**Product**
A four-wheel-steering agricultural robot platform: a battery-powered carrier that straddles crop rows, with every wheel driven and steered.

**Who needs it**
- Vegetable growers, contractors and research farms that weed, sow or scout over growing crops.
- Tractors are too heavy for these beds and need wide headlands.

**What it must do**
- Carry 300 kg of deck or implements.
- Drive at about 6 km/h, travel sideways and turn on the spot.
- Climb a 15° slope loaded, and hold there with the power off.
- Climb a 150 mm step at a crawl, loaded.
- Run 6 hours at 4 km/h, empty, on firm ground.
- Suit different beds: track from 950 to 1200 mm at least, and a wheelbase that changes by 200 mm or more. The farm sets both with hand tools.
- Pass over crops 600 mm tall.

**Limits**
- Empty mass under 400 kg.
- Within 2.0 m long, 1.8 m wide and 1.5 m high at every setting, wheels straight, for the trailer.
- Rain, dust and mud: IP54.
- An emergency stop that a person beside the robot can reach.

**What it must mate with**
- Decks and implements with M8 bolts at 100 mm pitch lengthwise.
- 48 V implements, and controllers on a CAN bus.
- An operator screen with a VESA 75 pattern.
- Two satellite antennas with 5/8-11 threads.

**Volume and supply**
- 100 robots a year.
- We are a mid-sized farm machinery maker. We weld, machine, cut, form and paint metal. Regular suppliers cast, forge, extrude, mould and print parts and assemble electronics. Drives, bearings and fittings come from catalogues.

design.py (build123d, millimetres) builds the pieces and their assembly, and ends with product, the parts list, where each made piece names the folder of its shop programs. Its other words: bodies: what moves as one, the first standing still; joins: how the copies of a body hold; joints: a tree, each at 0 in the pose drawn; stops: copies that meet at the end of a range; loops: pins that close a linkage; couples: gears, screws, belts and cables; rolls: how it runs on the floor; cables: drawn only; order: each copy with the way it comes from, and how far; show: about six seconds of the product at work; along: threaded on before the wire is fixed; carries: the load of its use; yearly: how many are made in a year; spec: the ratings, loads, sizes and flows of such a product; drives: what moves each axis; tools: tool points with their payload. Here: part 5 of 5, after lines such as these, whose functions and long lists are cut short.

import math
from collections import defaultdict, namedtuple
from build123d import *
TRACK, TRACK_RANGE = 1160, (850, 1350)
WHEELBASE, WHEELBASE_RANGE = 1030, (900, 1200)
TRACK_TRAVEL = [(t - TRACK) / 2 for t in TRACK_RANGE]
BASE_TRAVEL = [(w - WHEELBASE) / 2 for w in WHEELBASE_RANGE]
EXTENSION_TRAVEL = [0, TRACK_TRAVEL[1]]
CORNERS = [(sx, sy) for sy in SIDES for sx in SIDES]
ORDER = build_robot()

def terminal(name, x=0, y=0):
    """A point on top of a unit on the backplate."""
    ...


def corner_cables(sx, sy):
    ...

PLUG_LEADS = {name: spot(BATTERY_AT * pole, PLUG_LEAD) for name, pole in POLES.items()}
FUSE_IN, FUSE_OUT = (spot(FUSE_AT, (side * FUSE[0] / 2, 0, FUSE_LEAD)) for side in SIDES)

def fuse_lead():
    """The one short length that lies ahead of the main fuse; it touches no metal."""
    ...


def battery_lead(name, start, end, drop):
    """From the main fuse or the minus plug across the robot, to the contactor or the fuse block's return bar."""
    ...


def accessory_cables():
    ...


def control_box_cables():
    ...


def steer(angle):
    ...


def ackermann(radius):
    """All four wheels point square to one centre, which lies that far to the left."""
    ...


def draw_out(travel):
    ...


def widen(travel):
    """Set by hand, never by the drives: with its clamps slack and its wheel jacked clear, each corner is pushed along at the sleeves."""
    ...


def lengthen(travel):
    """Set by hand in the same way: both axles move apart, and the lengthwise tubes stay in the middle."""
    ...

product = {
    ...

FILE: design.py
    # 48 V, 175 A: battery, its two plugs, main fuse, two 25 mm2 silicone leads to the contactor and the return bar; then four 40 A branches from the
    #   fuse block, 6 mm2 in each corner's harness, to the wheel driver and by a jumper to the steering driver. The motors' currents (wheel 26 A, 80 A peak;
    #   steering 11 A, 33 A peak) flow behind the drivers, which limit what they draw to 25 A and 10 A. All at once, with 25 A for implements and 5 A for the
    #   converter, that is 170 A; the controller adds up what the drivers report and holds the mean over 10 s to the battery's 90 A.
    # Braking: above 56 V each wheel driver's chopper feeds the resistor on its box's floor, also with the contactor open. The four take 2.7 kW, against
    #   1.75 kW down the loaded slope at full speed; while the battery takes no charge, the controller halves that speed after 10 s.
    # 48 V, live: from the contactor's input to two 10 A fuses; one serves the charger's socket, the other the key switch,
    #   which feeds the converter and the charge display, so that nothing draws with the key off.
    # 24 V, 10 A: converter to the controller board, and from its plugs to screen, receivers and the lit button.
    # 24 V, 4.2 A for the brakes and the drivers' safe-torque-off inputs: from the board's relays, in the bus lead and each harness.
    # CAN, 250 kbit/s: board, bus lead, terminals on the fuse block, a twisted pair in each harness, wheel driver, violet jumper, steering driver.
    #   It is terminated on the board and in the rear left steering driver.
    # Wheel motor (2.5 mm2), Hall sensors, brake and encoder: wheel driver, one hybrid cable of 13 as the loop to the leg's connector block, and a lead to each.
    # Steering servo, its encoder and the home sensor: a lead each from the steering driver.
    # Stop buttons: four cores each to the board, where the two buttons lie in series. Each of a button's two contacts drops a force-guided relay.
    #   The two relays lie in series ahead of contactor,
    #   brakes and safe-torque-off inputs, and the controller reads both relays and the contactor back.
    # Antennas: a coaxial lead each to the satellite receiver. Aerial: one to the radio receiver, and one to the satellite receiver's modem.
    # Sockets, each with its own key: charger, 48 V 25 A for implements, and CAN.
    # Each cable is drawn as its sheath and ends at one terminal; its cores, lugs and plugs are left out
    "cables": [*[cable for corner in CORNERS for cable in corner_cables(*corner)],
               fuse_lead(), battery_lead("plus", FUSE_OUT, terminal("Contactor", -12.5), 0),
               battery_lead("minus", PLUG_LEADS["Minus plug"], terminal("Fuse block", -22, -30), 10),
               *accessory_cables(), *control_box_cables()],
    "order": ORDER,
    "show": [{"move": {"roll": 900}, "seconds": 1.2},
             {"move": {"roll": 0}, "seconds": 1.2},
             {"move": ackermann(1600), "seconds": 0.5},
             {"move": ackermann(-1600), "seconds": 0.7},
             {"move": steer(lambda sx, sy: sx * sy * math.degrees(math.atan(WHEELBASE / TRACK))), "seconds": 0.6},
             {"move": steer(lambda sx, sy: sx * sy * 90), "seconds": 0.5},
             {"move": steer(lambda sx, sy: 0), "seconds": 0.6},
             {"move": draw_out(EXTENSION_TRAVEL[1]), "seconds": 0.3},
             {"move": widen(TRACK_TRAVEL[1]), "seconds": 0.5},
             {"move": widen(0), "seconds": 0.5},
             {"move": draw_out(0), "seconds": 0.3},
             {"move": lengthen(BASE_TRAVEL[1]), "seconds": 0.5},
             {"move": lengthen(0), "seconds": 0.5}],
    # The watts are the draw when empty on firm ground at 4 km/h: 141 N at 78%, and 60 W for brakes, screen and electronics. That gives the 7.3 h.
    # With 300 kg on soft soil it takes 870 W and runs 2.2 h; the loaded slope at full speed would take 4 kW, or 84 A.
    "spec": {"grams": 360000, "volts": 48, "ip": 54, "run_hours": 7.3, "watts": 263, "mates": [["Screen bracket-1", "VESA 75"]]},
}
